**Hand-over after the visit: bare rubber-track undercarriage**

The customer is a plant-hire firm that builds its own site carriers. It wants a rubber-tracked, hydraulically driven chassis without deck, power pack or controls, 100 a year. Hirers overload machines, spin them on concrete and never report damage.

**Carries and moves**
- 700 kg payload, on the firm's deck posts: four M12 screws, 280 mm across by 550 mm along.
- 3 km/h; climbs a 20° ramp and turns on the spot on dry concrete, all at full load.
- Mean ground pressure under 15 kPa, for lawns.
- 15,000 full-load kerb crossings with one track up.

**Fits**
- At most 1,100 mm wide, 2,000 mm long and 500 mm high over the tracks.
- At least 150 mm of ground clearance between the tracks.
- At most 400 kg, for the depot hoist.

**Supply**
- Their power pack gives 40 l/min, shared equally between the two sides, at 12 MPa lasting and 16 MPa for short peaks. Hoses end in G3/4. Valves and stop button are theirs.

**Care**
- Mud, grit, rain and daily hosing down.
- The hirer greases nothing. The depot greases between hires, and changes a track or a wheel with hand tools.

**Money and shop**
- Works cost near €3,000.
- We are a small maker of tracked chassis. We can pay for one large tool for this product; everything else must run on simple tooling. Two welders build all our frames, so jigs must be quick to load.

## Design

## What the hire yard does to it

I take 310 kg for the chassis, so the loaded machine weighs 1,010 kg, or 9.9 kN. Three cases govern.

- **Spin turn on concrete.** With friction of 0.7 and 1,350 mm on the ground, the turning moment is 0.7 × 9.9 × 1.35 / 4 = 2.34 kN m. Over a gauge of 670 mm that is 3.5 kN a track.
- **One track on a kerb.** A rigid chassis then stands on two opposite corners. Half the weight at half the contact length gives 4.95 × 0.675 = 3.3 kN m of twist.
- **Ramp.** 9.9 × sin 20° plus a tenth of the weight for rolling is 4.4 kN for both tracks.

## Footprint and sprocket size

| Choice | Taken | Alternative | Why it loses |
|---|---|---|---|
| Track width | 290 mm: 12.7 kPa | 230 mm | 16 kPa |
| Contact length | 1,350 mm | 1,500 mm | spin torque of about 700 N m a side |
| Gauge | 670 mm | 800 mm | easier spin, but a fifth more bending at the frame crossings |
| Sprocket, 60 mm pitch | 19 teeth | 22 teeth | 507 mm high |
| | | 16 teeth | 141 mm of clearance, 2.9 km/h |

Nineteen teeth put the cords at a radius of 19 × 60 / 2π = 181 mm.

## Turning oil into pull

| Drive | At this duty | Verdict |
|---|---|---|
| 400 cm³ orbital motor, sprocket on its shaft | 650 N m at 12 MPa, 850 N m at 16 MPa | taken |
| 100 cm³ motor with 4:1 chain | same torque and speed | a chain in mud that the hirer must oil |
| Geared travel motor with brake | holds on a slope | two gearboxes to pay for out of €3,000, besides the brakes |

Twenty litres a minute turn the motor at 50 rpm: 50 × 1.14 m × 60 = 3.4 km/h before leakage. The lasting pull is 2 × 650 / 0.181 = 7.2 kN, well over the ramp's 4.4 kN. The spin turn needs 3.5 × 181 = 634 N m a side before rolling resistance, so it leans on the short peaks.

Peak torque pulls 4.7 kN. With about 1.65 kN standing in each run, the sprocket loads the shaft with 8 kN. Tapered roller bearings inside the motor take it, 70 mm out from the flange; their maker's load limit there has still to be checked.

The motor bolts to a 19.05 mm pad on a 15.88 mm arm, lapped on the beam. Taking the arm alone, about 140 mm high at the beam's end, 8,000 × 43 / (140 × 15.88² / 6) = 58 MPa, plus 4 MPa direct and 16 MPa from the motor's torque. A spin turn's side push of 1.8 kN adds 1,800 × 218 / 5,884 = 67 MPa: 145 MPa in all, besides about 30 MPa of shear as the push twists the arm, and well under S355's yield of 355. Fatigue at the arm's welds is still to be worked out.

## A belt without forged bars

Steel-cored track needs 64 bars a belt, or 12,800 forgings a year and dies for them. I use rubber, two bands of steel cord, and a cross-stiff fabric ply that runs through the bridges between the windows. If six teeth share the 4.7 kN, each pushes with 780 N; over two bridge ends of about 1,000 mm² each, that is 0.4 MPa of shear.

The one large tool goes here. A belt cured whole, in its running oval, takes one press cycle. Curing it flat takes several per belt, with overlaps.

The sprocket's 37 mm rim runs in the 39 mm between the horns. The wheels run outside them, on plain rubber, as discs 110 mm apart.

## Wheels that nobody greases

Two discs are keyed to one axle, which turns in a tube housing on two sealed bearings. A fixed axle with two bearings in each disc would take 48 bearings instead of 24. The road wheels' bearings stand 107 mm apart. A kerb load of 2.6 kN on one disc and a side push of 1.8 kN at its rim put about 4.9 kN on the nearer 6205, whose static rating is 7.8 kN.

Four pairs of 210 mm road wheels a side stand 250 mm apart. As solid discs, sixteen of them would weigh about 177 kg and break the 400 kg limit, so they get 5 mm webs. All wheels share cap, key and nut.

## Tension and stones

A grease cylinder needs a honed bore and a seal that the hirer can ruin. I choose an M20 rod and nuts, which a spanner works. The rod pushes the idler's slider through a die spring preloaded to 22 × 458 = 10.1 kN. Peak torque in reverse, with the slack side fully loose, loads the idler with 2 × 4.7 = 9.4 kN, so the spring should stay still until a stone jams. That margin is thin and to be tested; if the spring moves, its preload must rise. In a jam it gives 12 mm, up to 15.6 kN. The belt passes this pull on to the sprocket, where the motor's 4.7 kN can add to it: 20.3 kN, or about 175 MPa in the motor arm, torque included. The motor's bearings are to be tested for it. A stone that needs more than the 12 mm closes the spring's guides and pulls harder still; that case has to be worked out.

The idler draws back 67 mm, where it stands 2 mm from the first road wheel. Another 15 mm forward takes up wear.

## A frame that takes the twist

Side beams are 70 × 70 × 4 tube. The 80 × 50 × 5 cross members lie on top and reach over both upright walls of each beam. Butted between the beams, they would be held at one wall only. Gussets stand at the two corners of each crossing that the twist loads.

## Materials and processes at 100 a year

| Pieces | Material | Process | What it asks of the shape |
|---|---|---|---|
| Beams, cross members, sliders | S355 tube | sawn, drilled; sliders milled | stock sections |
| Brackets, arms, lugs, cheeks, gussets | S355 plate | laser-cut, welded | flat outlines, weld lands |
| Motor pads, beam lugs | S355 plate | laser-cut, machined before welding | seams kept away from the motors' seats |
| Bearing housings | S355 | turned, bored after welding | one straight bore |
| Road wheels, rollers, idlers, sprockets | ductile iron | sand cast, machined | 2° draft; teeth stay as cast |
| Axles, sprocket hubs | 42CrMo4 | turned | standard bearing and taper seats |
| Hub caps | aluminium 6061-T6 | turned | one cap for 24 discs |
| Tracks | natural rubber | moulded round cords and plies | drafted lugs, windows with a waist |

Motors, bearings, seals, springs, cords, plies and fasteners are bought.

## Hoses

There are no cables. Each motor takes two G3/4 hoses on top. Its drain port, also on top, is plugged; whether it needs a line depends on the buyer's return pressure, which has to be asked. The motors are fixed to the frame, so no hose flexes. The chassis leaves with its ports plugged.

## Building it and changing parts

1. Weld the side frames in a jig, bore the housings, add cross members and gussets, paint.
2. Preload each spring on its rod, slide the tensioner into the beam and fit the stop sleeve.
3. Fit axles, bearings, seals, discs and caps.
4. Bolt on the motors, then hubs and sprockets.
5. Draw the idlers back, lever the tracks on, tension and lock.

With the track off, a disc comes off after three cap screws and one nut. A sprocket then comes off by five screws and leaves its hub on the shaft.

## Check against the brief

| Target | Verdict |
|---|---|
| 700 kg on M12, 280 × 550 mm | pattern met; frame strength to be tested |
| 3 km/h | to be tested; 3.4 before leakage |
| 20° ramp | pull met: 7.2 kN against 4.4 kN; holding the machine there is missed for want of brakes |
| Spin turn, full load | to be tested; 634 N m grows to 724 with rolling resistance, over the 650 lasting but under the 850 at peak |
| Under 15 kPa | met: 12.7 kPa, and 13.8 at the full 400 kg |
| 15,000 kerb crossings | to be tested |
| 1,100 × 2,000 × 500 mm | met with the bare motors: 960 × 1,815 × 450, idler fully forward; brakes longer than 10 mm widen it, and past 80 mm they break the limit |
| 150 mm clearance | met under the bare motors, 170 mm; to be checked under their brakes; the motors' pads reach down to 147 mm, but over the tracks |
| 400 kg | to be weighed with the motors' brakes; estimates without them run from 310 to 375 kg |
| 40 l/min, 12 and 16 MPa, G3/4 | met for driving; that the same hoses release the brakes is to be checked |
| Mud and hosing | to be tested; double-lip seals and O-ring caps |
| No greasing by the hirer | met; the depot greases the slider's window |
| Hand-tool track and wheel change | to be tested |
| €3,000 | not costed, and the motors' brakes come on top; served by direct motors, the barless belt, stock tube and the screw tensioner |
| One large tool, two welders | met for tooling (the track mould); welding hours to be tested, and the jig's loading time with 20 pieces a side frame |

One weak spot I don't accept:
- **No brake.** The motors creep, so the machine parks on the level or on chocks, and on the ramp a burst hose would let it run away. Before release each motor must get a spring-applied brake that can stop the moving machine and hold 9.9 × sin 20° × 181 / 2 = 306 N m plus a margin for overload. Three things have to be worked out first:
  - **Length.** The motors stand 130 mm apart and must draw back 110 mm to come out. That leaves 10 mm for each brake; every further millimetre takes two of gauge. The width limit allows a gauge of 1,100 - 290 = 810 mm, and so brakes of up to 10 + (810 - 670) / 2 = 80 mm.
  - **Frame.** At 810 mm the crossings bend a fifth more, and their welds must grow to match.
  - **Release.** If the buyer's valves shut the motor's lines on the ramp, the load alone can keep 306 × 2π / 400 = 4.8 MPa in one of them, which might hold the brake open. Where the release pressure is taken from has to be settled with the buyer.

  The model doesn't have these brakes yet: it still shows the bare motors at the 670 mm gauge.

Weak spots still open:
- **Crossing welds.** The wheels are rigid, so the frame takes every kerb; these welds set its life. Before release their fatigue has to be worked out, overload included, and the gussets or tubes thickened if it falls short.
- **Spin turns.** At full load they lean on the 16 MPa peaks. A full turn takes over 2 s; the buyer has to say whether the peaks last that long. If they don't, a gauge of 810 mm cuts the need to 634 × 670 / 810 + 90 = 614 N m, under the lasting 650.
- **Tension nut.** Over the last 18 mm of draw-back the idler is in the spanner's way, and the nut is turned by hand. If mud stops that, the thread needs a cover.

design.py (build123d, millimetres) builds the pieces and their assembly, and ends with product, the parts list, where each made piece names the folder of its shop programs. Its other words: bodies: what moves as one, the first standing still; joins: how the copies of a body hold; joints: a tree, each at 0 in the pose drawn; stops: copies that meet at the end of a range; couples: gears, screws, belts and cables; followers: pushed along until they touch; rolls: how it runs on the floor; springs: their two ends; order: each copy with the way it comes from, and how far; show: about six seconds of the product at work; along: threaded on before the wire is fixed; carries: the load of its use; yearly: how many are made in a year; spec: the ratings, loads, sizes and flows of such a product; drives: what moves each axis; tools: tool points with their payload; tolerances: datums, sizes and fits that matter, by piece. Part 1 of 2:

FILE: design.py
"""Rubber track undercarriage with two orbital hydraulic motors. x runs across, y from the sprockets to the idlers."""
from collections import namedtuple
from functools import cache
from math import acos, degrees, pi, radians, tan

from build123d import *


# Layout
GAUGE = 670
PITCH, LINKS, TEETH = 60, 64, 19
CORD_R = TEETH * PITCH / (2 * pi)
SPAN = (LINKS - TEETH) * PITCH / 2
IDLER_D, ROAD_D, CARRIER_D = 336, 210, 156
TRACK_T, BEDDING = 58, 1  # the wheels bed into the rubber by so much
PATH_R = IDLER_D / 2 - BEDDING
AXIS_Z = TRACK_T + PATH_R
ROAD_Z = TRACK_T + ROAD_D / 2 - BEDDING
CARRIER_Z = AXIS_Z + PATH_R + BEDDING - CARRIER_D / 2
SPROCKET_Y = -640
IDLER_Y = SPROCKET_Y + SPAN
ROAD_STEP, ROAD_COUNT = 250, 4
ROAD_YS = [ROAD_STEP * ((ROAD_COUNT - 1) / 2 - k) for k in range(ROAD_COUNT)]
DISC_GAP = 110

# Track; depths count outward from the wheel path
TRACK_W, PATH_W = 290, 200
CROWN_T, EDGE_IN, EDGE_OUT, EDGE_BREAK, EDGE_SEAM = 32, 16, 28, 2, 1
RIB_FIRST, RIB_STEP, RIB_COUNT, RIB_W, RIB_DEPTH = 36, 12, 9, 4, 1
LUG_NOSE, LUG_KNEE, LUG_MIDDLE, LUG_END, LUG_W, LUG_SLANT, LUG_ROOT, LUG_DRAFT = 37, 48, 88, 122, 35, 22, 19, 17
SIPE_FIRST, SIPE_STEP, SIPE_COUNT, SIPE_W, SIPE_DEPTH = 52, 14, 5, 6, 3
SEAM_AT = (EDGE_IN + EDGE_OUT) / 2  # the mould's seam, on the edges and at the windows' waist
FIRST_WINDOW, WINDOW_IN, WINDOW_WAIST, WINDOW_OUT = 51, 37, 35, 42
BRIDGE_IN, BRIDGE_WAIST, BRIDGE_OUT, BRIDGE_R = 25, 38, 26, 8  # the belt between two windows
HORN_GAP, HORN_OVER, HORN_H, HORN_FOOT, HORN_TOP_W, HORN_TOP_R, HORN_R = 39, DISC_GAP - 2, 42, 34, 28, 7, 5
HORN_X, HORN_W = (HORN_GAP + HORN_OVER) / 4, (HORN_OVER - HORN_GAP) / 2
CORD_FROM, CORD_W, CORD_T = 28, 72, 3  # a band of cords on each side of the windows
BUFFER_W, BUFFER_T, PLY_W, PLY_T = PATH_W, 7.5, 100, 6  # one ply right across under the cords, and a cover over each band
CORD_AT = CORD_R - PATH_R - CORD_T / 2

# Frame
BEAM, BEAM_WALL, BEAM_R, BEAM_REAR, BEAM_FRONT, BEAM_UP = 70, 4, 8, -422, 450, 5
BEAM_Z = AXIS_Z + BEAM_UP
BEAM_TOP, BEAM_BOTTOM = BEAM_Z + BEAM / 2, BEAM_Z - BEAM / 2
CROSS_W, CROSS_H, CROSS_WALL, CROSS_R, CROSS_Y, CROSS_L = 80, 50, 5, 8, 275, GAUGE + BEAM  # it lies on both upright walls of each beam
DECK_X, DECK_D, DECK_HOLE, DECK_M, DECK_CORE, DECK_TAP = 140, 24.2, 24.5, 12, 10.2, 24  # threads for the posts of the buyer's deck
DRAIN_D, DRAIN_FROM_END = 6, 120  # vent and drain of each tube
BEAM_DRAIN_YS = (BEAM_REAR + DRAIN_FROM_END, 0)
COVER_T, THIN, STOUT, HEAVY = 3.04, 6.35, 15.88, 19.05  # stock plate
COVER_INSET, WELD_GAP, WELD_LAND, PLATE_R = 2, 0.15, 8, 4
BRACKET_FOOT, CARRIER_FOOT, BRACKET_R, BRACKET_X, BRACKET_MOUTH, SADDLE_H = 84, 90, 40, 22, 36, 14
GUSSET_L, GUSSET_H, GUSSET_TOE, GUSSET_X, GUSSET_SNIPE = 50, 38, 8, 20, 8  # beside the beam's upright walls, at the two corners of each crossing that the frame's twist loads
END_LOW, END_HIGH = 42, 70
ARM_FROM, ARM_TIP, ARM_LOW, ARM_TIP_LOW, ARM_HIGH = 100, 315, 66, 20, 80  # from the sprocket's axis
PAD_REAR, PAD_R, WHEEL_ROOM = 80, 16, 10
PAD_LOW, PAD_HIGH = ARM_LOW + WELD_LAND + PLATE_R, ARM_HIGH + WELD_LAND

# Tensioner
SLIDER, SLIDER_STOCK, SLIDER_WALL, SLIDER_R, SLIDER_BACK, SLIDER_NOSE = 59, 60, 4, 8, 600, 54  # its ends lie so far behind the idler's axis
SEAM_W, SEAM_ROOM = 19.05, 1  # groove for the weld bead inside the beam, which is laid seam down
GUIDE, GUIDE_R = SLIDER + 0.3, 5  # the beam lug's milled window
SLACKEN, RESERVE, RECOIL = 67, 15, 12  # from the taut track; the reserve takes up its wear
STOP_Y, STOP_M, STOP_L, STOP_HOLE, STOP_SLOT = 250, 10, 90, 16.5, 20
STOP_D, STOP_WALL, STOP_SLEEVE_L = 16, 2.5, BEAM + 1.5  # the stop bolt clamps this sleeve, and leaves the beam free
ROD_M, ROD_PITCH, ROD_L, ROD_UP, ROD_HOLE, ROD_FRONT_HOLE, ROD_PROUD = 20, 2.5, 350, 70, 24, 22, 4
LUG_LEG, LUG_HEAD, SLIDER_LUG_H = 10, 26, 50
BALL_SEAT = (21, 36, 12)  # DIN 6319 C on D
SPRING_D, SPRING_BORE, SPRING_FREE, SPRING_L, SPRING_RATE = 49, 26, 152, 130, 458  # ISO 10243 die spring, N/mm
ARBOR_D, ARBOR_BORE, ARBOR_L, ARBOR_FLANGE_D, ARBOR_FLANGE_T = 25, 20.5, (SPRING_L - RECOIL) / 2, 50, 7  # the spring's guides
CHEEK_LAP, CHEEK_TAIL, CHEEK_R = 70, 18, 52
NIPPLE_M, NIPPLE_CORE, NIPPLE_TAP, NIPPLE_UP, NIPPLE_SHANK, NIPPLE_HEX, NIPPLE_H = 6, 5, 8, 16, 5.5, (7, 3), 10  # DIN 71412 A
NIPPLE_PLACE = Pos(BEAM / 2 + LUG_LEG, NIPPLE_UP, HEAVY / 2) * Rot(0, 90, 0)

# Axle sets; shoulder counts from the track's middle, cap from the wheel's inner rim
Set = namedtuple("Set", "bore d w ring collar nose neck seal_w housing clip_t groove_d shoulder cap")
ROLLER_SET = Set(bore=25, d=52, w=15, ring=33.6, collar=30, nose=31, neck=40, seal_w=7, housing=64, clip_t=2, groove_d=55, shoulder=46, cap=43)  # 6205-2RS, DIN 3760 AS, DIN 472
IDLER_SET = Set(bore=30, d=72, w=19, ring=44.6, collar=36, nose=36, neck=50, seal_w=8, housing=84, clip_t=2.5, groove_d=75, shoulder=54, cap=57)  # 6306-2RS, DIN 3760 AS, DIN 472
RING_GAP, END_FLOAT, CLIP_PLAY, CLIP_W, CLIP_MOUTH, SEAL_GAP = 0.5, 0.3, 0.15, 5, 14, 3
PRESS, LIGHT_PRESS, SLIP = 0.01, 0.005, 0.02  # the bearings are pressed on k6 and lightly into K7, which their C3 clearance allows; the axle is f7 in the wheels
AXLE_M, AXLE_PITCH, AXLE_NUT_H, AXLE_PROUD, RELIEF_D, RELIEF_W = 20, 1.5, 10, 2, 17.7, 3.15
CENTRE_DEPTH, COLLAR_R = 4, 0.8  # 60 degree centre holes
WHEEL_KEY_W, WHEEL_KEY_H, WHEEL_KEY_L, WHEEL_KEY_SUNK, WHEEL_KEYWAY, KEY_FROM_END = 8, 7, 18, 4, 3.3, 3  # DIN 6885 A
LEAD_IN, BREAK = 1, 0.5

# Hub and cap
HUB_D, POCKET_D, POCKET_L, HUB_TOP_T, SKIRT_T, SEAL_ROOM = 94, 52, 8, 10, 4, 2
CAP_D, CAP_FLANGE, CAP_BOSS_D, CAP_H, CAP_BREAK = 92, 6, 63, 12, 1.5
CAP_ROOM_D, CAP_ROOF, SPIGOT_D, SPIGOT_L = 40, 2.5, POCKET_D - 0.1, POCKET_L - 0.5
RING_BORE, RING_CORD, GROOVE_D, GROOVE_W, GROOVE_AT = 47, 2.5, 48, 3.15, 2.3  # O-ring and its groove
CAP_CIRCLE, CAP_SCREWS, CAP_M, CAP_SCREW_L, CAP_HOLE, CAP_CORE, CAP_TAP, CAP_DRILL = 76, 3, 6, 16, 6.6, 5, 12, 15
RING_LEAD_IN = 30  # degrees of the chamfers that O-ring and seal pass

# Wheels; heights count from the inner rim
WHEEL_W, RIM_OUT, RIM_IN, WEB_T, WEB_DEEP, CAST_R, DRAFT, RIM_BREAK, RIM_ROUND = 45, 9, 5, 5, 18, 3, 2, 1, 4
WEB_Z = WHEEL_W - WEB_DEEP - WEB_T
PORTS, PORT_FROM, PORT_TO, PORT_ANGLE, PORT_R = 3, 53, 88, 54, 9
IDLER_W, IDLER_FACE_T, IDLER_RIM, IDLER_BOSS_H, IDLER_BREAK = IDLER_SET.cap, 8, 7, 20, 4
RING_GROOVE_D, RING_GROOVE_W, RING_GROOVE_DEPTH = 206, 8, 3
IDLER_RIBS, IDLER_RIB_FIRST, IDLER_RIB_T, IDLER_RIB_H, RIB_R = 6, 30, 6, 9, 2

# Orbital motor; lengths count from its mounting face. Its square flange has the trade's pilot of 125 and four holes on 160
MOTOR_L, MOTOR_W, MOTOR_R, FLANGE, FLANGE_T, FLANGE_R = 198, 110, 18, 142, 18, 12
PILOT_D, PILOT_L, FLANGE_CIRCLE = 125, 8, 160
MOTOR_NECK, NECK_W, NECK_R, MOTOR_SEAMS, SEAM, MOTOR_COVER = 46, 104, 26, (70, 108, 120), 1.5, 136
TIE_AT, TIE_BOSS_D, TIE_SHORT, TIE_M, COVER_CORE, COVER_PAD = 41, 24, 12, 12, 88, 58
NECK_BLEND, COVER_BLEND, OIL_PAD_L, OIL_PAD_R = 6, 40, 60, 10
OIL_PORTS, OIL_D, OIL_DEPTH, OIL_FACE, OIL_PAD = [(16, -152), (-16, -180)], 26.44, 17, 58, 70  # G3/4
PLUG_D, PLUG_H, NAME_PLATE, DRAIN_PLUG, DRAIN_AT = 32, 12, (48, 50, 1), (17, 5), -58
SHAFT_D, TAPER, TAPER_FROM, CONE_L, SHAFT_M, SHAFT_PITCH, SHAFT_THREAD_L, SHAFT_IN = 45, 0.1, 28, 54, 30, 2, 28, 40  # ISO 775 short 1:10 shaft end
KEY_W, KEY_H, KEY_L, KEY_FLOOR = 12, 8, 28, 16.15  # DIN 6885 A
SHAFT_NUT, SHAFT_WASHER = (46, 15), (31, 56, 4)
MOTOR_X = BEAM / 2 + STOUT + HEAVY
BOLT_M, BOLT_CORE, BOLT_HOLE, MOTOR_BOLT_L = 12, 10.2, 13.5, 35

# Sprocket
SPROCKET_W, SPROCKET_R = 37, PATH_R  # the plain rim that runs between the horns, on the bridges
SPROCKET_WEB, SPROCKET_BOSS_T, SPROCKET_BOSS_D, SPROCKET_RIM = 10, 14, 138, 15
TIP_R, TOOTH_W, TOOTH_TIP = 196, 28, 14
TOOTH_ROOT, TOOTH_T, TOOTH_ROUND = 26, 24.5, 3  # thickness at the rim and at the cords
SPROCKET_BORE, SPROCKET_CIRCLE, SPROCKET_BOLTS = 72, 106, 5
SPROCKET_M, SPROCKET_CORE, SPROCKET_HOLE, SPROCKET_BOLT_L = 14, 12, 15.5, 35  # grade 10.9: their grip alone carries three times the peak torque
DRIVE_HUB_D, DRIVE_FLANGE_T, CLAMP_BORE = 132, 14, SPROCKET_BORE + 1
DRIVE_SPIGOT_D, DRIVE_RECESS_D = SPROCKET_BORE - 0.15, 62
SPROCKET_SEAT = SPROCKET_W / 2 - SPROCKET_BOSS_T
DRIVE_SEAT = MOTOR_X - TAPER_FROM + SPROCKET_SEAT
DRIVE_HUB_L = DRIVE_SEAT + SPROCKET_BOSS_T - LEAD_IN
TAPER_L = CONE_L + 2  # the nut draws the hub onto the cone, and its washer stays clear of the shaft's shoulder
KEYWAY_TO = KEY_FLOOR + KEY_H + 0.3

# Standard fasteners
CAP_HEAD = {6: (10, 6, 5), 12: (18, 12, 10), 14: (21, 14, 12)}  # ISO 4762: head, height, key
HEX_HEAD = {10: (16, 6.4)}  # ISO 4017
NUT = {10: (16, 8.4), 20: (30, 18)}  # ISO 4032 and ISO 7040
WASHER = {10: (10.5, 20, 2), 20: (21, 37, 3)}  # ISO 7089
UP = (Align.CENTER, Align.CENTER, Align.MIN)
DOWN = (Align.CENTER, Align.CENTER, Align.MAX)
BOTH_ENDS = (Rot(0, 0, 0), Rot(180, 0, 0))


def slope(angle):
    return tan(radians(angle))


def half_section(points):
    """An outline of (radius, z) points to revolve about Z; a third number rounds that corner."""
    with BuildSketch(Plane.XZ, mode=Mode.PRIVATE) as section:
        with BuildLine():
            Polyline(*[point[:2] for point in points], close=True)
        make_face()
        for r, z, size in (point for point in points if len(point) > 2):
            fillet(section.vertices().sort_by_distance((r, z, 0))[0], size)
    return section.sketch


def ring(bore, outside, length, edge=BREAK):
    with BuildPart() as part:
        Cylinder(outside / 2, length, align=UP)
        Hole(bore / 2)
        if edge:
            chamfer(part.edges().filter_by(GeomType.CIRCLE), edge)
    return part.part


def drafted_block(levels):
    """A block through rectangles (z, size in x, size in y), with flat sloping sides."""
    with BuildPart(mode=Mode.PRIVATE) as block:
        for plane, k, mode in ((Plane.XZ, 1, Mode.ADD), (Plane.YZ, 2, Mode.INTERSECT)):
            with BuildSketch(plane):
                Polygon(*[(level[k] / 2, level[0]) for level in levels], *[(-level[k] / 2, level[0]) for level in reversed(levels)], align=None)
            extrude(amount=TRACK_W, both=True, mode=mode)
    return block.part


# ---------------------------------------------------------------- Track

def loop_place(s):
    """The place on the wheel path that lies s along the cords from the top of the sprocket, with Z outward, and whether the belt is bent there."""
    back, s = divmod(s % (LINKS * PITCH), SPAN + pi * CORD_R)
    run, turn = min(s, SPAN), degrees(max(s - SPAN, 0) / CORD_R)
    return Pos(0, SPAN - run if back else run, 0) * Rot(-180 * back - turn, 0, 0) * Pos(0, 0, PATH_R), turn > 0


WINDOW_AT = [FIRST_WINDOW + k * PITCH for k in range(LINKS)]
BRIDGE_PLACES = [loop_place(s + PITCH / 2)[0] for s in WINDOW_AT]
CORD_PLACES = [Pos(way * (CORD_FROM + CORD_W / 2), 0, 0) for way in (-1, 1)]
PLY_PLACES = [Pos(way * (CORD_FROM + PLY_W / 2), 0, 0) for way in (-1, 1)]


def endless(outline):
    """A section of (x, depth) points, led round both ends of the loop."""
    with BuildPart(mode=Mode.PRIVATE) as band:
        for y, way in ((0, 1), (SPAN, -1)):
            with BuildSketch(Plane.XZ.offset(-y)) as section:
                with BuildLine():
                    Polyline(*[(x, way * (PATH_R + depth)) for x, depth in outline], close=True)
                make_face()
            extrude(amount=SPAN, dir=(0, way, 0))
            revolve(section.sketch, Axis((0, y, 0), (1, 0, 0)), 180)
    return band.part


def both_sides(half):
    return half + [(-x, depth) for x, depth in reversed(half)]


def crown(x):
    """Depth of the belt's outer face, which falls toward the edges."""
    return CROWN_T - (CROWN_T - EDGE_OUT) * (x - RIB_FIRST + RIB_W / 2) / (TRACK_W / 2 - RIB_FIRST)


def belt_section():
    """Fine ribs run round the outside, and the mould's seam round each edge."""
    edge, seam = TRACK_W / 2, SEAM_AT
    ribs = [(x + dx, crown(x + dx) - deep) for x in range(RIB_FIRST, RIB_FIRST + RIB_COUNT * RIB_STEP, RIB_STEP) for dx, deep in ((-RIB_W / 2, 0), (0, RIB_DEPTH), (RIB_W / 2, 0))]
    half = [*ribs, (edge - EDGE_BREAK, EDGE_OUT), (edge - EDGE_SEAM, seam + EDGE_SEAM), (edge, seam), (edge - EDGE_SEAM, seam - EDGE_SEAM), (edge - EDGE_BREAK, EDGE_IN), (PATH_W / 2, 0)]
    return both_sides(half)


def tread_lug(bent):
    """A right-hand lug: a slanted bar with a square nose toward the windows; y = 0 lies at its middle."""
    rise, lean = TRACK_T - LUG_ROOT, slope(LUG_SLANT)
    grow = rise * slope(LUG_DRAFT)
    nose, end, half = LUG_NOSE - grow, TRACK_W / 2 + LUG_W, LUG_W / 2 + grow

    def flank(x, way):
        return (x - LUG_MIDDLE) * lean + way * half

    with BuildPart(mode=Mode.PRIVATE) as lug:
        with BuildSketch(Plane.XY.offset(LUG_ROOT)):
            Polygon((nose, flank(LUG_KNEE, -1)), (LUG_KNEE, flank(LUG_KNEE, -1)), (end, flank(end, -1)), (end, flank(end, 1)), (nose, flank(nose, 1)), align=None)
        extrude(amount=rise + 1, taper=LUG_DRAFT)
        # The running face, its five grooves and the sloping end follow the belt
        sipes = [(x + dx * SIPE_W, TRACK_T - deep) for x in range(SIPE_FIRST, SIPE_FIRST + SIPE_COUNT * SIPE_STEP, SIPE_STEP) for dx, deep in ((-0.5, 0), (-0.25, SIPE_DEPTH), (0.25, SIPE_DEPTH), (0.5, 0))]
        toe = TRACK_W / 2 - 2 * EDGE_BREAK
        with BuildSketch(Plane.XZ, mode=Mode.PRIVATE) as above:
            Polygon((0, TRACK_T), *sipes, (LUG_END, TRACK_T), (toe, EDGE_OUT - 1), (toe, 0), (TRACK_W, 0), (TRACK_W, 2 * TRACK_T), (0, 2 * TRACK_T), align=None)
        if bent:
            axis = Axis((0, 0, -PATH_R), (1, 0, 0))
            revolve(above.sketch.rotate(axis, -45), axis, 90, mode=Mode.SUBTRACT)
        else:
            extrude(above.sketch, 2 * PITCH, both=True, mode=Mode.SUBTRACT)
    return lug.part


@cache
def tooth_way():
    """The windows that take the sprocket's teeth. The bridges between them are the teeth of a rack, with round corners."""
    with BuildPart(mode=Mode.PRIVATE) as bridge:
        add(drafted_block([(-2, PITCH, BRIDGE_IN), (SEAM_AT, PITCH, BRIDGE_WAIST), (CROWN_T + 2, PITCH, BRIDGE_OUT)]))
        fillet(bridge.edges().filter_by(Axis.X).group_by(Axis.Z)[0], BRIDGE_R)
    with BuildPart(mode=Mode.PRIVATE) as way:
        add(endless(both_sides([(WINDOW_IN / 2, -1), (WINDOW_WAIST / 2, SEAM_AT), (WINDOW_OUT / 2, CROWN_T + 1)])))
        add([place * bridge.part for place in BRIDGE_PLACES], mode=Mode.SUBTRACT, clean=False)
    return way.part


def guide_horn():
    """A round-topped lug on the inner face. The sprocket runs between a pair of them, and the wheels outside it."""
    crest, foot = Vector(0, HORN_TOP_R - HORN_H), Vector(HORN_FOOT / 2, 1)
    y, z, _ = crest + ((foot - crest).normalized() * HORN_TOP_R).rotate(Axis.Z, -degrees(acos(HORN_TOP_R / (foot - crest).length)))
    with BuildPart(mode=Mode.PRIVATE) as horn:
        with BuildSketch(Plane.YZ):
            with BuildLine():
                ThreePointArc((y, z), (0, -HORN_H), (-y, z))
                Polyline((-y, z), (-foot.X, foot.Y), foot, (y, z))
            make_face()
        extrude(amount=HORN_W, both=True)
        add(drafted_block([(-HORN_H - 1, HORN_TOP_W, PITCH), (foot.Y, HORN_W, PITCH)]), mode=Mode.INTERSECT)
        fillet(horn.edges().filter_by(lambda edge: edge.center().Z < 0 and abs(edge.center().X) > 1), HORN_R)
    return horn.part


@cache
def track_skin():
    """The belt with its windows, two rows of horns inside and two staggered rows of lugs outside."""
    # It is cured whole, in the oval in which it runs, not flat and length by length
    lugs = {(bent, left): mirror(tread_lug(bent), Plane.YZ) if left else tread_lug(bent) for bent in (False, True) for left in (0, 1)}
    places, windows, horn = [loop_place(s + (LUG_MIDDLE - LUG_KNEE) * slope(LUG_SLANT)) for s in WINDOW_AT], tooth_way(), guide_horn()
    with BuildPart(mode=Mode.PRIVATE) as skin:
        add(endless(belt_section()))
        add(windows, mode=Mode.SUBTRACT, clean=False)
        add([place * Pos(way * HORN_X, 0, 0) * horn for place in BRIDGE_PLACES for way in (-1, 1)], clean=False)
        add([place * lugs[bent, k % 2] for k, (place, bent) in enumerate(places)], clean=False)
    return skin.part


def flat_band(depth, wide, thick):
    with BuildPart() as band:
        with BuildSketch(Plane.YZ):
            with Locations((SPAN / 2, 0)):
                SlotCenterToCenter(SPAN, 2 * (PATH_R + depth + thick))
                SlotCenterToCenter(SPAN, 2 * (PATH_R + depth), mode=Mode.SUBTRACT)
        extrude(amount=wide / 2, both=True)
    return band.part


def make_cord_band():
    return flat_band(CORD_AT, CORD_W, CORD_T)


def buffer_band():
    return flat_band(CORD_AT - BUFFER_T, BUFFER_W, BUFFER_T)


def make_buffer_ply():
    """Cut to fit the windows. Its stiff weft runs through the bridges: it takes the teeth's push to the cords, and keeps the belt flat under the wheels."""
    band, windows = buffer_band(), tooth_way()
    with BuildPart() as ply:
        add(band)
        add(windows, mode=Mode.SUBTRACT, clean=False)
    return ply.part


def make_cover_ply():
    return flat_band(CORD_AT + CORD_T, PLY_W, PLY_T)


def reinforcement():
    layers = ((make_cord_band(), CORD_PLACES), (make_cover_ply(), PLY_PLACES))
    return [buffer_band(), *[place * part for part, places in layers for place in places]]


def make_track():
    skin, inside = track_skin(), reinforcement()
    with BuildPart() as track:
        add(skin, clean=False)
        add(inside, mode=Mode.SUBTRACT, clean=False)
    return track.part


# ---------------------------------------------------------------- Frame

def make_side_beam():
    with BuildPart() as beam:
        with BuildSketch(Plane.XZ.offset(-BEAM_REAR)):
            RectangleRounded(BEAM, BEAM, BEAM_R)
            offset(amount=-BEAM_WALL, mode=Mode.SUBTRACT)
        extrude(amount=BEAM_REAR - BEAM_FRONT)
        with Locations(Pos(0, STOP_Y, 0) * Rot(0, 90, 0)):
            Hole(STOP_HOLE / 2)
        with Locations(*[(0, y, 0) for y in BEAM_DRAIN_YS]):
            Cylinder(DRAIN_D / 2, BEAM, align=DOWN, mode=Mode.SUBTRACT)
    return beam.part


def make_cross_member():
    with BuildPart() as tube:
        with BuildSketch(Plane.YZ):
            RectangleRounded(CROSS_W, CROSS_H, CROSS_R)
            offset(amount=-CROSS_WALL, mode=Mode.SUBTRACT)
        extrude(amount=CROSS_L / 2, both=True)
        with Locations((-DECK_X, 0, 0), (DECK_X, 0, 0)):
            Hole(DECK_HOLE / 2)
        Cylinder(DRAIN_D / 2, CROSS_H, align=DOWN, mode=Mode.SUBTRACT)
    return tube.part


def make_deck_sleeve():
    with BuildPart() as sleeve:
        Cylinder(DECK_D / 2, CROSS_H, align=DOWN)
        chamfer(sleeve.edges().filter_by(GeomType.CIRCLE), LEAD_IN)
        Hole(DECK_CORE / 2)
        Hole(DECK_M / 2, DECK_TAP)
    return sleeve.part


def tube_cover(wide, high, corner):
    with BuildPart() as cover:
        with BuildSketch():
            RectangleRounded(wide - 2 * COVER_INSET, high - 2 * COVER_INSET, corner - COVER_INSET)
        extrude(amount=COVER_T)
    return cover.part


def make_cross_cover():
    return tube_cover(CROSS_W, CROSS_H, CROSS_R)


def make_slider_cover():
    return tube_cover(SLIDER, SLIDER, SLIDER_R)


def make_end_plate():
    """Closes the beam, and stiffens the motor arm."""
    with BuildPart() as plate:
        with BuildSketch():
            with Locations((0, (END_HIGH - END_LOW) / 2)):
                RectangleRounded(BEAM, END_HIGH + END_LOW, PLATE_R)
        extrude(amount=THIN)
    return plate.part


def make_gusset():
    with BuildPart() as gusset:
        with BuildSketch():
            Polygon((GUSSET_SNIPE, 0), (GUSSET_L, 0), (GUSSET_L, GUSSET_TOE), (GUSSET_TOE, GUSSET_H), (0, GUSSET_H), (0, GUSSET_SNIPE), align=None)
        extrude(amount=THIN)
    return gusset.part


def axle_bracket(foot, reach):
    """An eye for a bearing housing, whose foot lies on the beam. It is open where the housing comes close to the beam, or else cut down to a saddle under the horns."""
    corner = Vector(foot / 2, reach)
    x, y, _ = (corner.normalized() * BRACKET_R).rotate(Axis.Z, -degrees(acos(BRACKET_R / corner.length)))
    with BuildPart() as bracket:
        with BuildSketch():
            with BuildLine():
                ThreePointArc((x, y), (0, -BRACKET_R), (-x, y))
                Polyline((-x, y), (-foot / 2, reach), (foot / 2, reach), (x, y))
            make_face()
            Circle(ROLLER_SET.housing / 2 + WELD_GAP, mode=Mode.SUBTRACT)
            if reach < BRACKET_R:
                Rectangle(BRACKET_MOUTH, reach, align=(Align.CENTER, Align.MIN), mode=Mode.SUBTRACT)
            else:
                with Locations((0, -SADDLE_H)):
                    Rectangle(foot, BRACKET_R, align=(Align.CENTER, Align.MAX), mode=Mode.SUBTRACT)
        extrude(amount=THIN)
    return bracket.part


def make_wheel_bracket():
    return axle_bracket(BRACKET_FOOT, BEAM_BOTTOM - ROAD_Z)


def make_carrier_bracket():
    return axle_bracket(CARRIER_FOOT, CARRIER_Z - BEAM_TOP)


def make_motor_arm():
    """Lapped on the beam's inner side; it passes between the last road wheel and the sprocket."""
    beam_end = BEAM_REAR - SPROCKET_Y
    with BuildPart() as arm:
        with BuildSketch() as outline:
            Polygon((ARM_FROM, -ARM_LOW), (beam_end, -ARM_LOW), (beam_end, BEAM_UP - END_LOW), (beam_end + END_LOW - ARM_TIP_LOW, -ARM_TIP_LOW), (ARM_TIP, -ARM_TIP_LOW), (ARM_TIP, ARM_HIGH), (ARM_FROM, ARM_HIGH), align=None)
            fillet(outline.vertices(), 2 * PLATE_R)
        extrude(amount=STOUT)
    return arm.part


def make_motor_pad():
    """Takes the motor's pilot of 125 and its four M12 screws on a circle of 160. It doubles the arm, and runs on over the road wheel as its rib."""
    with BuildPart() as pad:
        with BuildSketch() as outline:
            with Locations((-PAD_REAR, -PAD_LOW)):
                Rectangle(PAD_REAR + ARM_TIP - WELD_LAND, PAD_LOW + PAD_HIGH, align=Align.MIN)
            with Locations((ROAD_YS[-1] - SPROCKET_Y, ROAD_Z - AXIS_Z)):
                Circle(ROAD_D / 2 + WHEEL_ROOM, mode=Mode.SUBTRACT)
            fillet(outline.vertices().filter_by_position(Axis.X, 0, ARM_TIP), 2 * PLATE_R)
            fillet(outline.vertices().group_by(Axis.X)[0], PAD_R)
        extrude(amount=HEAVY)
        Hole(PILOT_D / 2)
        chamfer(pad.edges(Select.LAST).filter_by(GeomType.CIRCLE), LEAD_IN)
        with PolarLocations(FLANGE_CIRCLE / 2, 4, 45):
            Hole(BOLT_M / 2)
    return pad.part


# ---------------------------------------------------------------- Tensioner

# Along the rod from the beam lug: ball seat, tension nut, lock nut, their run, spring nut, the spring between its guides, slider lug, washer, end nut
BALL_SEAT_Y = BEAM_FRONT + HEAVY
TENSION_NUT_Y = BALL_SEAT_Y + BALL_SEAT[2]
LOCK_NUT_Y = TENSION_NUT_Y + NUT[ROD_M][1]
NUT_RUN = SLACKEN + ROD_PITCH
SPRING_NUT_Y = LOCK_NUT_Y + AXLE_NUT_H + NUT_RUN
SPRING_Y = SPRING_NUT_Y + NUT[ROD_M][1] + ARBOR_FLANGE_T
SLIDER_LUG_Y = SPRING_Y + SPRING_L + ARBOR_FLANGE_T
END_NUT_Y = SLIDER_LUG_Y + HEAVY + WASHER[ROD_M][2]
ROD_END = END_NUT_Y + NUT[ROD_M][1] + ROD_PROUD
SLOT_Y, SLOT_L = STOP_Y - IDLER_Y + (SLACKEN - RESERVE) / 2, SLACKEN + RESERVE + STOP_D


def make_beam_lug():
    """Closes the beam's mouth: its greased window guides and scrapes the slider, and its head takes the rod's push."""
    half = BEAM / 2 + LUG_LEG
    with BuildPart() as lug:
        with BuildSketch() as outline:
            Polygon((-half, -half), (half, -half), (half, half + LUG_LEG), (LUG_HEAD, ROD_UP + LUG_HEAD), (-LUG_HEAD, ROD_UP + LUG_HEAD), (-half, half + LUG_LEG), align=None)
            fillet(outline.vertices(), 3 * PLATE_R)
            RectangleRounded(GUIDE, GUIDE, GUIDE_R, mode=Mode.SUBTRACT)
        extrude(amount=HEAVY)
        with Locations((0, ROD_UP)):
            Hole(ROD_HOLE / 2)
        with Locations(NIPPLE_PLACE):
            Cylinder(NIPPLE_M / 2, NIPPLE_TAP, align=DOWN, mode=Mode.SUBTRACT)
            Cylinder(NIPPLE_CORE / 2, half, align=DOWN, mode=Mode.SUBTRACT)
    return lug.part


def make_slider():
    """Square tube, skimmed on four sides for the beam lug's window; only its tail bears in the beam's raw bore. y = 0 is the idler's axis."""
    with BuildPart() as slider:
        with BuildSketch(Plane.XZ.offset(SLIDER_NOSE)):
            RectangleRounded(SLIDER_STOCK, SLIDER_STOCK, SLIDER_R)
            offset(amount=-SLIDER_WALL, mode=Mode.SUBTRACT)
            Rectangle(SLIDER, SLIDER, mode=Mode.INTERSECT)
            with Locations((0, -SLIDER / 2)):
                Rectangle(SEAM_W, 2 * SEAM_ROOM, mode=Mode.SUBTRACT)
        extrude(amount=SLIDER_BACK - SLIDER_NOSE)
        with BuildSketch(Plane.YZ):
            with Locations((SLOT_Y, 0)):
                SlotOverall(SLOT_L, STOP_SLOT)
        extrude(amount=SLIDER, both=True, mode=Mode.SUBTRACT)
    return slider.part


def make_slider_cheek():
    """Lapped on the slider's side; it holds the idler's housing and the slider lug."""
    front, top, back = SLIDER_LUG_Y - IDLER_Y + HEAVY + WELD_LAND, BEAM_UP + ROD_UP + SLIDER_LUG_H / 2, -SLIDER_NOSE - CHEEK_LAP
    tail = Vector(back, BEAM_UP - CHEEK_TAIL)
    belly = (tail.normalized() * CHEEK_R).rotate(Axis.Z, degrees(acos(CHEEK_R / tail.length)))
    with BuildPart() as cheek:
        with BuildSketch() as outline:
            with BuildLine():
                ThreePointArc(belly, (0, -CHEEK_R), (CHEEK_R, 0))
                Polyline((CHEEK_R, 0), (front, top), (0, top), (back, BEAM_UP + CHEEK_TAIL), tail, belly)
            make_face()
            fillet(outline.vertices().group_by(Axis.Y)[-1] + outline.vertices().group_by(Axis.X)[0], 2 * PLATE_R)
            Circle(IDLER_SET.housing / 2 + WELD_GAP, mode=Mode.SUBTRACT)
        extrude(amount=THIN)
    return cheek.part


def make_slider_lug():
    """The spring's front seat, between the cheeks."""
    with BuildPart() as lug:
        Box(SLIDER, SLIDER_LUG_H, HEAVY, align=UP)
        Hole(ROD_FRONT_HOLE / 2)
    return lug.part


def make_spring_guide():
    """One in each end of the spring. They meet, and end the recoil, before the coils do; z = 0 is the spring's seat."""
    with BuildPart() as guide:
        Cylinder(ARBOR_FLANGE_D / 2, ARBOR_FLANGE_T, align=DOWN)
        Cylinder(ARBOR_D / 2, ARBOR_L, align=UP)
        chamfer(guide.edges().group_by(Axis.Z)[0] + guide.edges().group_by(Axis.Z)[-1], BREAK)
        Hole(ARBOR_BORE / 2)
    return guide.part


def make_stop_sleeve():
    return ring(STOP_D - 2 * STOP_WALL, STOP_D, STOP_SLEEVE_L, 0)


# ---------------------------------------------------------------- Wheels

Along = namedtuple("Along", "clip nose seal mouth key floor seat tip")


def along(size):
    """From the track's middle: the circlip's outer face, the hub's nose on the bearing, the seal, the housing's mouth, the key's middle, the nut's floor, the axle's shoulder and its tip."""
    nose, floor = size.shoulder + size.w, DISC_GAP / 2 + size.cap - POCKET_L
    seal, seat = nose + SEAL_GAP, floor - BREAK
    return Along(size.shoulder - END_FLOAT / 2, nose, seal, seal + size.seal_w + LEAD_IN, seat - KEY_FROM_END - WHEEL_KEY_L / 2, floor, seat, floor + WASHER[AXLE_M][2] + AXLE_NUT_H + AXLE_PROUD)


def hub_bore(size):
    """From the cap's face through the nut's pocket to the nose."""
    pocket, bore, floor, nose = POCKET_D / 2, size.bore / 2, size.cap - POCKET_L, along(size).nose - DISC_GAP / 2
    return [(pocket + LEAD_IN, size.cap), (pocket, size.cap - LEAD_IN / slope(RING_LEAD_IN)), (pocket, floor), (bore, floor), (bore, nose + BREAK), (bore + BREAK, nose)]


def hub_neck(size):
    """From the nose, which bears on the inner ring alone, along the seal's track to the shoulder."""
    nose, end, neck = along(size).nose - DISC_GAP / 2, along(size).mouth + SEAL_ROOM - DISC_GAP / 2, size.neck / 2
    return [(size.nose / 2, nose), (size.nose / 2, nose + LEAD_IN), (neck - LEAD_IN, nose + LEAD_IN), (neck, nose + LEAD_IN + LEAD_IN / slope(RING_LEAD_IN)), (neck, end, SEAL_ROOM), (neck + 2 * SEAL_ROOM, end)]


def keyway(size):
    with BuildPart(mode=Mode.PRIVATE) as way:
        Box(size.bore / 2 + WHEEL_KEYWAY, WHEEL_KEY_W, size.cap, align=(Align.MIN, Align.CENTER, Align.MIN))
    return way.part


def cap_threads(length):
    with BuildPart(mode=Mode.PRIVATE) as holes:
        with PolarLocations(CAP_CIRCLE / 2, CAP_SCREWS):
            Cylinder(CAP_M / 2, CAP_TAP, align=DOWN)
            Cylinder(CAP_CORE / 2, CAP_DRILL, align=DOWN)
    return Pos(0, 0, length) * holes.part


def dished_section(d):
    """Hub, recessed web and rim of a road wheel or carrier roller; the hub is hollow under the cap's seat."""
    r, web, top, lean = d / 2, WEB_Z + WEB_T, ROLLER_SET.cap, slope(DRAFT)
    hub, roof = HUB_D / 2, top - HUB_TOP_T
    return half_section([
        *hub_bore(ROLLER_SET), *hub_neck(ROLLER_SET), (POCKET_D / 2 + SKIRT_T, roof, 2 * CAST_R), (hub - SKIRT_T, roof, RIB_R), (hub - SKIRT_T + (roof - WEB_Z) * lean, WEB_Z, RIB_R),
        (r - RIM_IN - WEB_Z * lean, WEB_Z, CAST_R), (r - RIM_IN, 0), (r - RIM_BREAK, 0), (r, RIM_BREAK), (r, WHEEL_W, RIM_ROUND),
        (r - RIM_OUT + RIM_BREAK, WHEEL_W), (r - RIM_OUT, WHEEL_W - RIM_BREAK), (r - RIM_OUT - WEB_DEEP * lean, web, CAST_R), (hub + (top - web) * lean, web, CAST_R), (hub, top - RIM_BREAK), (hub - RIM_BREAK, top)])


def make_road_wheel():
    with BuildPart() as wheel:
        revolve(dished_section(ROAD_D), Axis.Z)
        with BuildSketch(mode=Mode.PRIVATE) as port:
            Circle(PORT_TO)
            Circle(PORT_FROM, mode=Mode.SUBTRACT)
            Polygon((0, 0), (ROAD_D, -ROAD_D * slope(PORT_ANGLE / 2)), (ROAD_D, ROAD_D * slope(PORT_ANGLE / 2)), align=None, mode=Mode.INTERSECT)
            fillet(port.vertices(), PORT_R)
        with BuildSketch(Plane.XY.offset(WEB_Z)):
            with PolarLocations(0, PORTS):
                add(port.sketch)
        extrude(amount=WEB_T, taper=-DRAFT, mode=Mode.SUBTRACT)
        add([cap_threads(ROLLER_SET.cap), keyway(ROLLER_SET)], mode=Mode.SUBTRACT)
    return wheel.part


def make_carrier_roller():
    with BuildPart() as roller:
        revolve(dished_section(CARRIER_D), Axis.Z)
        add([cap_threads(ROLLER_SET.cap), keyway(ROLLER_SET)], mode=Mode.SUBTRACT)
    return roller.part


def make_idler():
    """A closed face with a ring groove; hollow and ribbed toward the frame."""
    r, face, back, boss, lean = IDLER_D / 2, IDLER_W, IDLER_W - IDLER_FACE_T, IDLER_W - IDLER_BOSS_H, slope(DRAFT)
    ring_r, half, deep = RING_GROOVE_D / 2, RING_GROOVE_W / 2, RING_GROOVE_DEPTH
    with BuildPart() as idler:
        revolve(half_section([
            *hub_bore(IDLER_SET), *hub_neck(IDLER_SET), (CAP_CIRCLE / 2, boss, 2 * CAST_R), (HUB_D / 2, boss, CAST_R), (HUB_D / 2 + (back - boss) * lean, back, CAST_R),
            (ring_r - 3 * half, back, 4 * CAST_R), (ring_r - 1.5 * half, back - deep, 2 * CAST_R), (ring_r + 1.5 * half, back - deep, 2 * CAST_R), (ring_r + 3 * half, back, 4 * CAST_R),
            (r - IDLER_RIM - back * lean, back, CAST_R), (r - IDLER_RIM, 0), (r - RIM_BREAK, 0), (r, RIM_BREAK), (r, face - IDLER_BREAK), (r - IDLER_BREAK, face),
            (ring_r + half, face), (ring_r + half * 2 / 3, face - deep, RIB_R), (ring_r - half * 2 / 3, face - deep, RIB_R), (ring_r - half, face)]), Axis.Z)
        with BuildSketch(Plane.YZ.offset(HUB_D / 2 - CAST_R), mode=Mode.PRIVATE) as section:
            with Locations((0, back + 1)):
                Trapezoid(IDLER_RIB_T + 1, IDLER_RIB_H + 1, 90 - DRAFT, rotation=180, align=(Align.CENTER, Align.MIN))
            fillet(section.vertices().group_by(Axis.Y)[0], RIB_R)
        rib = extrude(section.sketch, r - HUB_D / 2, dir=(1, 0, 0), mode=Mode.PRIVATE)
        with PolarLocations(0, IDLER_RIBS, IDLER_RIB_FIRST):
            add(rib)
        fillet(idler.edges(Select.NEW), RIB_R)
        add([cap_threads(IDLER_W), keyway(IDLER_SET)], mode=Mode.SUBTRACT)
    return idler.part


def cap_outline():
    """From the spigot's end, round the flange, to the middle of the face; z = 0 lies on the hub."""
    spigot, flange, boss = SPIGOT_D / 2, CAP_D / 2, CAP_BOSS_D / 2
    return [(spigot - BREAK, -SPIGOT_L), (spigot, BREAK - SPIGOT_L), (spigot, 0), (flange - BREAK, 0), (flange, BREAK), (flange, CAP_FLANGE - CAP_BREAK), (flange - CAP_BREAK, CAP_FLANGE),
            (boss, CAP_FLANGE), (boss, CAP_H - CAP_BREAK), (boss - CAP_BREAK, CAP_H), (0, CAP_H)]


def make_hub_cap():
    with BuildPart() as cap:
        revolve(half_section([*cap_outline(), (0, CAP_H - CAP_ROOF), (CAP_ROOM_D / 2, CAP_H - CAP_ROOF), (CAP_ROOM_D / 2, -SPIGOT_L)]), Axis.Z)
        with BuildSketch(Plane.XY.offset(-GROOVE_AT)):
            Circle(CAP_D / 2)
            Circle(GROOVE_D / 2, mode=Mode.SUBTRACT)
        extrude(amount=-GROOVE_W, mode=Mode.SUBTRACT)
        with PolarLocations(CAP_CIRCLE / 2, CAP_SCREWS):
            Hole(CAP_HOLE / 2)
    return cap.part


def axle_end(size):
    """From the tip to the collar."""
    at, seat, thread = along(size), (size.bore - SLIP) / 2, AXLE_M / 2
    return [(thread - LEAD_IN, at.tip), (thread, at.tip - LEAD_IN), (thread, at.seat + RELIEF_W), (RELIEF_D / 2, at.seat + RELIEF_W), (RELIEF_D / 2, at.seat), (seat - BREAK, at.seat), (seat, at.seat - BREAK),
            (seat, at.nose - BREAK), ((size.bore + PRESS) / 2, at.nose - LEAD_IN), ((size.bore + PRESS) / 2, size.shoulder, COLLAR_R), (size.collar / 2, size.shoulder)]


def make_wheel_key():
    with BuildPart() as key:
        with BuildSketch(Plane.YZ):
            SlotOverall(WHEEL_KEY_L, WHEEL_KEY_W, rotation=90)
        extrude(amount=WHEEL_KEY_H)
    return key.part


def key_place(size):
    return Pos(size.bore / 2 - WHEEL_KEY_SUNK, 0, along(size).key)


def axle(size):
    """It turns with both its wheels. At each end a nut clamps the keyed hub and the bearing's inner ring against the collar."""
    key, tip = make_wheel_key(), along(size).tip
    with BuildPart() as part:
        revolve(half_section([(0, 0), (0, tip - CENTRE_DEPTH), (CENTRE_DEPTH * slope(30), tip), *axle_end(size), (size.collar / 2, 0)]), Axis.Z)
        add(key_place(size) * key, mode=Mode.SUBTRACT)
        mirror(about=Plane.XY)
    return part.part


def make_axle():
    return axle(ROLLER_SET)


def make_idler_axle():
    return axle(IDLER_SET)


def housing(size):
    """A tube, bored through to K7 for both bearings and both seals, with a DIN 472 groove behind each bearing."""
    at = along(size)
    with BuildPart() as part:
        Cylinder(size.housing / 2, 2 * at.mouth)
        chamfer(part.edges().filter_by(GeomType.CIRCLE), LEAD_IN)
        Hole((size.d - LIGHT_PRESS) / 2)
        chamfer(part.edges(Select.LAST).filter_by(GeomType.CIRCLE), LEAD_IN)
        with Locations(*BOTH_ENDS), Locations((0, 0, at.clip - size.clip_t)):
            Cylinder(size.groove_d / 2, size.clip_t + CLIP_PLAY, align=UP, mode=Mode.SUBTRACT)
    return part.part


def make_axle_boss():
    return housing(ROLLER_SET)


def make_idler_boss():
    return housing(IDLER_SET)


# ---------------------------------------------------------------- Drive

def sprocket_section():
    """A flat face outside, hollow toward the motor; the rim is drafted from its middle."""
    half, lean, bore, boss, inside = SPROCKET_W / 2, slope(DRAFT), SPROCKET_BORE / 2, SPROCKET_BOSS_D / 2, SPROCKET_R - SPROCKET_RIM
    web, edge = half - SPROCKET_WEB, SPROCKET_R - half * lean
    return half_section([(bore + LEAD_IN, half), (bore, half - LEAD_IN), (bore, SPROCKET_SEAT + LEAD_IN), (bore + LEAD_IN, SPROCKET_SEAT), (boss, SPROCKET_SEAT), (boss + 4 * (web - SPROCKET_SEAT), web, 4 * CAST_R),
                         (inside - (half + web) * lean, web, 4 * CAST_R), (inside, -half, RIB_R), (edge, -half, RIB_R), (SPROCKET_R, 0), (edge, half, RIB_R)])


def sprocket_tooth():
    """Along X. Its flanks roll on the bridges like a pinion's on a rack, and every edge that meets the rubber is round."""
    flank = [(SPROCKET_R - CAST_R, -TOOTH_ROOT / 2), (CORD_R, -TOOTH_T / 2), (TIP_R, -TOOTH_TIP / 2)]
    with BuildPart(mode=Mode.PRIVATE) as tooth:
        with BuildSketch() as outline:
            with BuildLine():
                ThreePointArc(*flank)
                mirror(about=Plane.XZ)
                for x, y in flank[::2]:
                    Line((x, y), (x, -y))
            make_face()
            fillet(outline.vertices().group_by(Axis.X)[-1], TOOTH_ROUND + 1)
        extrude(amount=TOOTH_W / 2, taper=DRAFT)
        fillet(tooth.faces().sort_by(Axis.Z)[-1].edges().sort_by(Axis.X)[1:], TOOTH_ROUND)
        mirror(about=Plane.XY)
    return tooth.part


def make_sprocket():
    """z = 0 is the track's middle."""
    tooth = sprocket_tooth()
    with BuildPart() as sprocket:
        revolve(sprocket_section().rotate(Axis.Z, 180 / TEETH), Axis.Z)
        with PolarLocations(0, TEETH):
            add(tooth)
        fillet(sprocket.edges(Select.NEW), RIB_R)
        with PolarLocations(SPROCKET_CIRCLE / 2, SPROCKET_BOLTS):
            Hole(SPROCKET_HOLE / 2)
    return sprocket.part


def make_sprocket_hub():
    """Bored and keyed for the ISO 775 shaft end of 45; z = 0 is the large end of the taper. The flange's threads also take a puller."""
    body, flange, back, length = DRIVE_SPIGOT_D / 2, DRIVE_HUB_D / 2, DRIVE_SEAT - DRIVE_FLANGE_T, DRIVE_HUB_L
    with BuildPart() as hub:
        revolve(half_section([
            (SHAFT_D / 2 + BREAK, 0), (body - LEAD_IN, 0), (body, LEAD_IN), (body, back, CAST_R), (flange - BREAK, back), (flange, back + BREAK), (flange, DRIVE_SEAT - BREAK), (flange - BREAK, DRIVE_SEAT),
            (body, DRIVE_SEAT), (body, length - BREAK), (body - BREAK, length), (DRIVE_RECESS_D / 2, length), (DRIVE_RECESS_D / 2, TAPER_L),
            ((SHAFT_D - TAPER * TAPER_L) / 2, TAPER_L), ((SHAFT_D - TAPER * BREAK) / 2, BREAK)]), Axis.Z)
        Box(KEYWAY_TO, KEY_W, length, align=(Align.MIN, Align.CENTER, Align.MIN), mode=Mode.SUBTRACT)
        with PolarLocations(SPROCKET_CIRCLE / 2, SPROCKET_BOLTS):
            Hole(SPROCKET_M / 2)
    return hub.part


def make_clamp_ring():
    """Spreads the five screws' force over the sprocket's web."""
    with BuildPart() as plate:
        Cylinder(DRIVE_HUB_D / 2, THIN, align=UP)
        Hole(CLAMP_BORE / 2)
        with PolarLocations(SPROCKET_CIRCLE / 2, SPROCKET_BOLTS):
            Hole(SPROCKET_HOLE / 2)
    return plate.part

# ---------------------------------------------------------------- Bought parts

def make_motor_case():
    """Flange, bearing housing, rotor set, valve plate and port cover, held by four tie bolts; Y is up."""
    head, high, key = CAP_HEAD[TIE_M]
    with BuildPart() as case:
        Cylinder(PILOT_D / 2 - 0.03, PILOT_L, align=UP)
        with BuildSketch():
            RectangleRounded(FLANGE, FLANGE, FLANGE_R)
            with PolarLocations(FLANGE_CIRCLE / 2, 4, 45):
                Circle(BOLT_HOLE / 2, mode=Mode.SUBTRACT)
        extrude(amount=-FLANGE_T)
        with BuildSketch():
            RectangleRounded(NECK_W, NECK_W, NECK_R)
        extrude(amount=-MOTOR_COVER)
        fillet(case.edges(Select.LAST).filter_by_position(Axis.Z, -FLANGE_T - 1, 1 - FLANGE_T), NECK_BLEND)
        for start, end in zip((MOTOR_NECK, *MOTOR_SEAMS), (*MOTOR_SEAMS, MOTOR_COVER)):
            with BuildSketch(Plane.XY.offset(-start)):
                RectangleRounded(MOTOR_W - SEAM, MOTOR_W - SEAM, MOTOR_R)
            extrude(amount=start - end)
            with BuildSketch(Plane.XY.offset(-start)):
                RectangleRounded(MOTOR_W, MOTOR_W, MOTOR_R)
            extrude(amount=start - end + SEAM)
        # Port cover; the hollows beside the tie bolts' bosses run out toward the rotor set
        for z, across_flats in ((MOTOR_COVER, MOTOR_W - SEAM), (MOTOR_COVER + COVER_BLEND, COVER_CORE)):
            with BuildSketch(Plane.XY.offset(-z)):
                RectangleRounded(across_flats, across_flats, MOTOR_R)
        loft()
        with BuildSketch(Plane.XY.offset(-MOTOR_COVER)):
            RectangleRounded(COVER_CORE, COVER_CORE, MOTOR_R / 2)
            RectangleRounded(MOTOR_W, COVER_PAD, MOTOR_R / 2)
            RectangleRounded(COVER_PAD, MOTOR_W, MOTOR_R / 2)
        extrude(amount=MOTOR_COVER - MOTOR_L)
        with BuildSketch(Plane.XZ):
            with Locations((0, -(MOTOR_COVER + MOTOR_L) / 2)):
                RectangleRounded(OIL_PAD, OIL_PAD_L, OIL_PAD_R)
        extrude(amount=-OIL_FACE)
        with Locations((0, 0, -MOTOR_L)):
            Box(*NAME_PLATE, align=DOWN)
        with Locations((0, 0, TIE_SHORT - MOTOR_L)), GridLocations(2 * TIE_AT, 2 * TIE_AT, 2, 2):
            Cylinder(TIE_BOSS_D / 2, MOTOR_L - MOTOR_COVER - TIE_SHORT, align=UP)
            Cylinder(TIE_BOSS_D / 2 + 1, TIE_SHORT, align=DOWN, mode=Mode.SUBTRACT)
            Cylinder(head / 2, high, align=DOWN)
        with BuildSketch(Plane.XY.offset(TIE_SHORT - MOTOR_L - high)):
            with GridLocations(2 * TIE_AT, 2 * TIE_AT, 2, 2):
                RegularPolygon(key / 2, 6, major_radius=False)
        extrude(amount=high / 2, mode=Mode.SUBTRACT)
        with BuildSketch(Plane.XZ.offset(-OIL_FACE)):
            with Locations(*OIL_PORTS):
                Circle(OIL_D / 2)
        extrude(amount=OIL_DEPTH, mode=Mode.SUBTRACT)
        with BuildSketch(Plane.XZ.offset(-MOTOR_W / 2)):
            with Locations((0, DRAIN_AT)):
                RegularPolygon(DRAIN_PLUG[0] / 2, 6, major_radius=False)
        extrude(amount=-DRAIN_PLUG[1])
        with Locations((0, 0, -SHAFT_IN)):
            Cylinder(SHAFT_D / 2 + 0.05, SHAFT_IN + PILOT_L, align=UP, mode=Mode.SUBTRACT)
    return case.part


SHAFT_SHOULDER = TAPER_FROM + CONE_L
SHAFT_END = SHAFT_SHOULDER + SHAFT_THREAD_L


def make_key():
    with BuildPart() as key:
        with BuildSketch(Plane.YZ.offset(KEY_FLOOR)):
            with Locations((0, TAPER_FROM + CONE_L / 2)):
                SlotOverall(KEY_L, KEY_W, rotation=90)
        extrude(amount=KEY_H)
    return key.part


def make_motor_shaft():
    key, r, thread = make_key(), SHAFT_D / 2, SHAFT_M / 2
    with BuildPart() as shaft:
        revolve(half_section([(0, 0.1 - SHAFT_IN), (r, 0.1 - SHAFT_IN), (r, TAPER_FROM), (r - TAPER * (SHAFT_SHOULDER - TAPER_FROM) / 2, SHAFT_SHOULDER), (thread, SHAFT_SHOULDER),
                              (thread, SHAFT_END - 1.5), (thread - 1.5, SHAFT_END), (0, SHAFT_END)]), Axis.Z)
        add(key, mode=Mode.SUBTRACT)
    return shaft.part


def make_port_plug():
    with BuildPart() as plug:
        Cylinder(PLUG_D / 2, PLUG_H / 4, align=UP)
        Cylinder(PLUG_D / 2 - 2, PLUG_H, align=UP)
        fillet(plug.edges().sort_by(Axis.Z)[-1], 2)
        Cylinder(OIL_D / 2, PLUG_H, align=DOWN)
    return plug.part


def inner_ring(size):
    with BuildPart() as inner:
        Cylinder(size.ring / 2, size.w, align=UP)
        Hole(size.bore / 2)
        chamfer(inner.edges().filter_by(GeomType.CIRCLE).group_by(SortBy.RADIUS)[0], LEAD_IN)
    return inner.part


def outer_ring(size):
    return ring(size.ring + RING_GAP, size.d, size.w, 0.3)


def circlip(size):
    with BuildPart() as clip:
        Cylinder(size.groove_d / 2, size.clip_t, align=UP)
        Hole(size.groove_d / 2 - CLIP_W)
        Box(size.d, CLIP_MOUTH, size.clip_t, align=(Align.MIN, Align.CENTER, Align.MIN), mode=Mode.SUBTRACT)
    return clip.part


def shaft_seal(size):
    """Two lips: one keeps the grease in, one keeps the mud out. z = 0 is its back, which faces the wheel."""
    r, lip, w = size.d / 2, size.neck / 2 - 0.1, size.seal_w
    with BuildPart() as seal:
        revolve(half_section([(lip, 0), (r, 0), (r, w), (r - 1.5, w), (r - 1.5, 2), (lip + 2.5, 2), (lip + 2.5, w - 0.5), (lip + 1, w - 0.5), (lip, w - 2), (lip + 1.2, 2)]), Axis.Z)
    return seal.part


def make_grease_nipple():
    with BuildPart() as nipple:
        add(hexagon(*NIPPLE_HEX))
        Cylinder(NIPPLE_M / 2, NIPPLE_SHANK, align=DOWN)
        Cylinder(NIPPLE_M / 3, NIPPLE_H, align=UP)
        with Locations((0, 0, NIPPLE_H - NIPPLE_CORE / 2)):
            Sphere(NIPPLE_M / 2)
    return nipple.part


def o_ring(bore, cord):
    with BuildPart() as part:
        Torus((bore + cord) / 2, cord / 2)
    return part.part


def hexagon(flats, high):
    with BuildPart(mode=Mode.PRIVATE) as head:
        with BuildSketch():
            RegularPolygon(flats / 2, 6, major_radius=False)
        extrude(amount=high)
        r, edge = flats / 2, flats / 10
        revolve(half_section([(0, 0), (r, 0), (r + edge, edge * 0.8), (r + edge, high - edge * 0.8), (r, high), (0, high)]), Axis.Z, mode=Mode.INTERSECT)
    return head.part


def nut(m, flats, high, locking=False):
    with BuildPart() as part:
        add(hexagon(flats, high))
        if locking:
            with Locations((0, 0, high)):
                Cone(0.47 * flats, 0.4 * flats, 0.3 * m, align=UP)
        Hole(m / 2)
    return part.part


def socket_screw(m, length):
    head, high, key = CAP_HEAD[m]
    with BuildPart() as screw:
        Cylinder(head / 2, high, align=UP)
        chamfer(screw.edges().sort_by(Axis.Z)[-1], m / 12)
        Cylinder(m / 2, length, align=DOWN)
        with BuildSketch(Plane.XY.offset(high)):
            RegularPolygon(key / 2, 6, major_radius=False)
        extrude(amount=-0.55 * high, mode=Mode.SUBTRACT)
    return screw.part


def hexagon_bolt(m, length):
    with BuildPart() as bolt:
        add(hexagon(*HEX_HEAD[m]))
        Cylinder(m / 2, length, align=DOWN)
    return bolt.part


def make_tension_rod():
    with BuildPart() as rod:
        Cylinder(ROD_M / 2, ROD_L, align=DOWN)
        chamfer(rod.edges().filter_by(GeomType.CIRCLE), BREAK)
    return rod.part


# ---------------------------------------------------------------- Places

def across(x, y, z, way=1, turn=0):
    """Lays a piece's Z along way * x, with its Y up."""
    return Pos(x, y, z) * Rot(0, 0, 90 * way) * Rot(90, 0, 0) * Rot(0, 0, turn)


def lengthwise(x, y, z, way=1):
    """Lays a piece's Z along way * y, with its Y up."""
    return Pos(x, y, z) * Rot(0, 0, 90 + 90 * way) * Rot(90, 0, 0)


def lift(z):
    return Pos(0, 0, z)


SIDES = (-1, 1)
SIDE_NAME = {-1: "left", 1: "right"}
MID = {side: side * GAUGE / 2 for side in SIDES}
Station = namedtuple("Station", "kind name side y z size turn")
Wheel = namedtuple("Wheel", "station way place size at")  # place lies at the track's middle, with Z toward the wheel
ROAD_TURNS = {-1: (5, 5, 25, 75), 1: (40, 100, 20, 10)}
ROAD_STATIONS = [Station("Road wheel", f"road wheel {k + 1}", side, y, ROAD_Z, ROLLER_SET, ROAD_TURNS[side][k]) for side in SIDES for k, y in enumerate(ROAD_YS)]
CARRIER_STATIONS = [Station("Carrier roller", "carrier roller", side, 0, CARRIER_Z, ROLLER_SET, turn) for side, turn in zip(SIDES, (50, 85))]
IDLER_STATIONS = [Station("Idler", "idler", side, IDLER_Y, AXIS_Z, IDLER_SET, turn) for side, turn in zip(SIDES, (75, 55))]
FIXED_STATIONS = ROAD_STATIONS + CARRIER_STATIONS
STATIONS = FIXED_STATIONS + IDLER_STATIONS
AXLES = {at: across(MID[at.side], at.y, at.z, -1, at.turn) for at in STATIONS}
WHEELS = [Wheel(at, way, AXLES[at] * end, at.size, along(at.size)) for at in STATIONS for way, end in zip(SIDES, BOTH_ENDS)]
FIXED_WHEELS, IDLERS = WHEELS[:2 * len(FIXED_STATIONS)], WHEELS[2 * len(FIXED_STATIONS):]
CAPS = [wheel.place * lift(DISC_GAP / 2 + wheel.size.cap) for wheel in WHEELS]
TRACKS = [Pos(MID[side], SPROCKET_Y, AXIS_Z) for side in SIDES]
MOTORS = [across(side * (GAUGE / 2 - MOTOR_X), SPROCKET_Y, AXIS_Z, side) for side in SIDES]
SHAFTS = [place * Rot(0, 0, 90 - side * degrees((FIRST_WINDOW - PITCH) / CORD_R) + 7 * 360 / TEETH) for side, place in zip(SIDES, MOTORS)]  # a tooth stands in each window
STOP_ENDS = [across(MID[side] + way * STOP_SLEEVE_L / 2, STOP_Y, BEAM_Z, way) for side in SIDES for way in (side, -side)]
BEAM_LUGS = [lengthwise(MID[side], BEAM_FRONT + HEAVY / 2, BEAM_Z, -side) * lift(-HEAVY / 2) for side in SIDES]  # each with its nipple outward
ROD_Z = BEAM_Z + ROD_UP
RODS = [lengthwise(MID[side], 0, ROD_Z) for side in SIDES]
CROSS_Z = BEAM_TOP + CROSS_H / 2


def circle_of(d, count, start=0):
    return PolarLocations(d / 2, count, start).local_locations


if __name__ == "__main__":
    track, cord_band, buffer_ply, cover_ply = make_track(), make_cord_band(), make_buffer_ply(), make_cover_ply()
    side_beam, cross_member, deck_sleeve, cross_cover, end_plate, gusset = make_side_beam(), make_cross_member(), make_deck_sleeve(), make_cross_cover(), make_end_plate(), make_gusset()
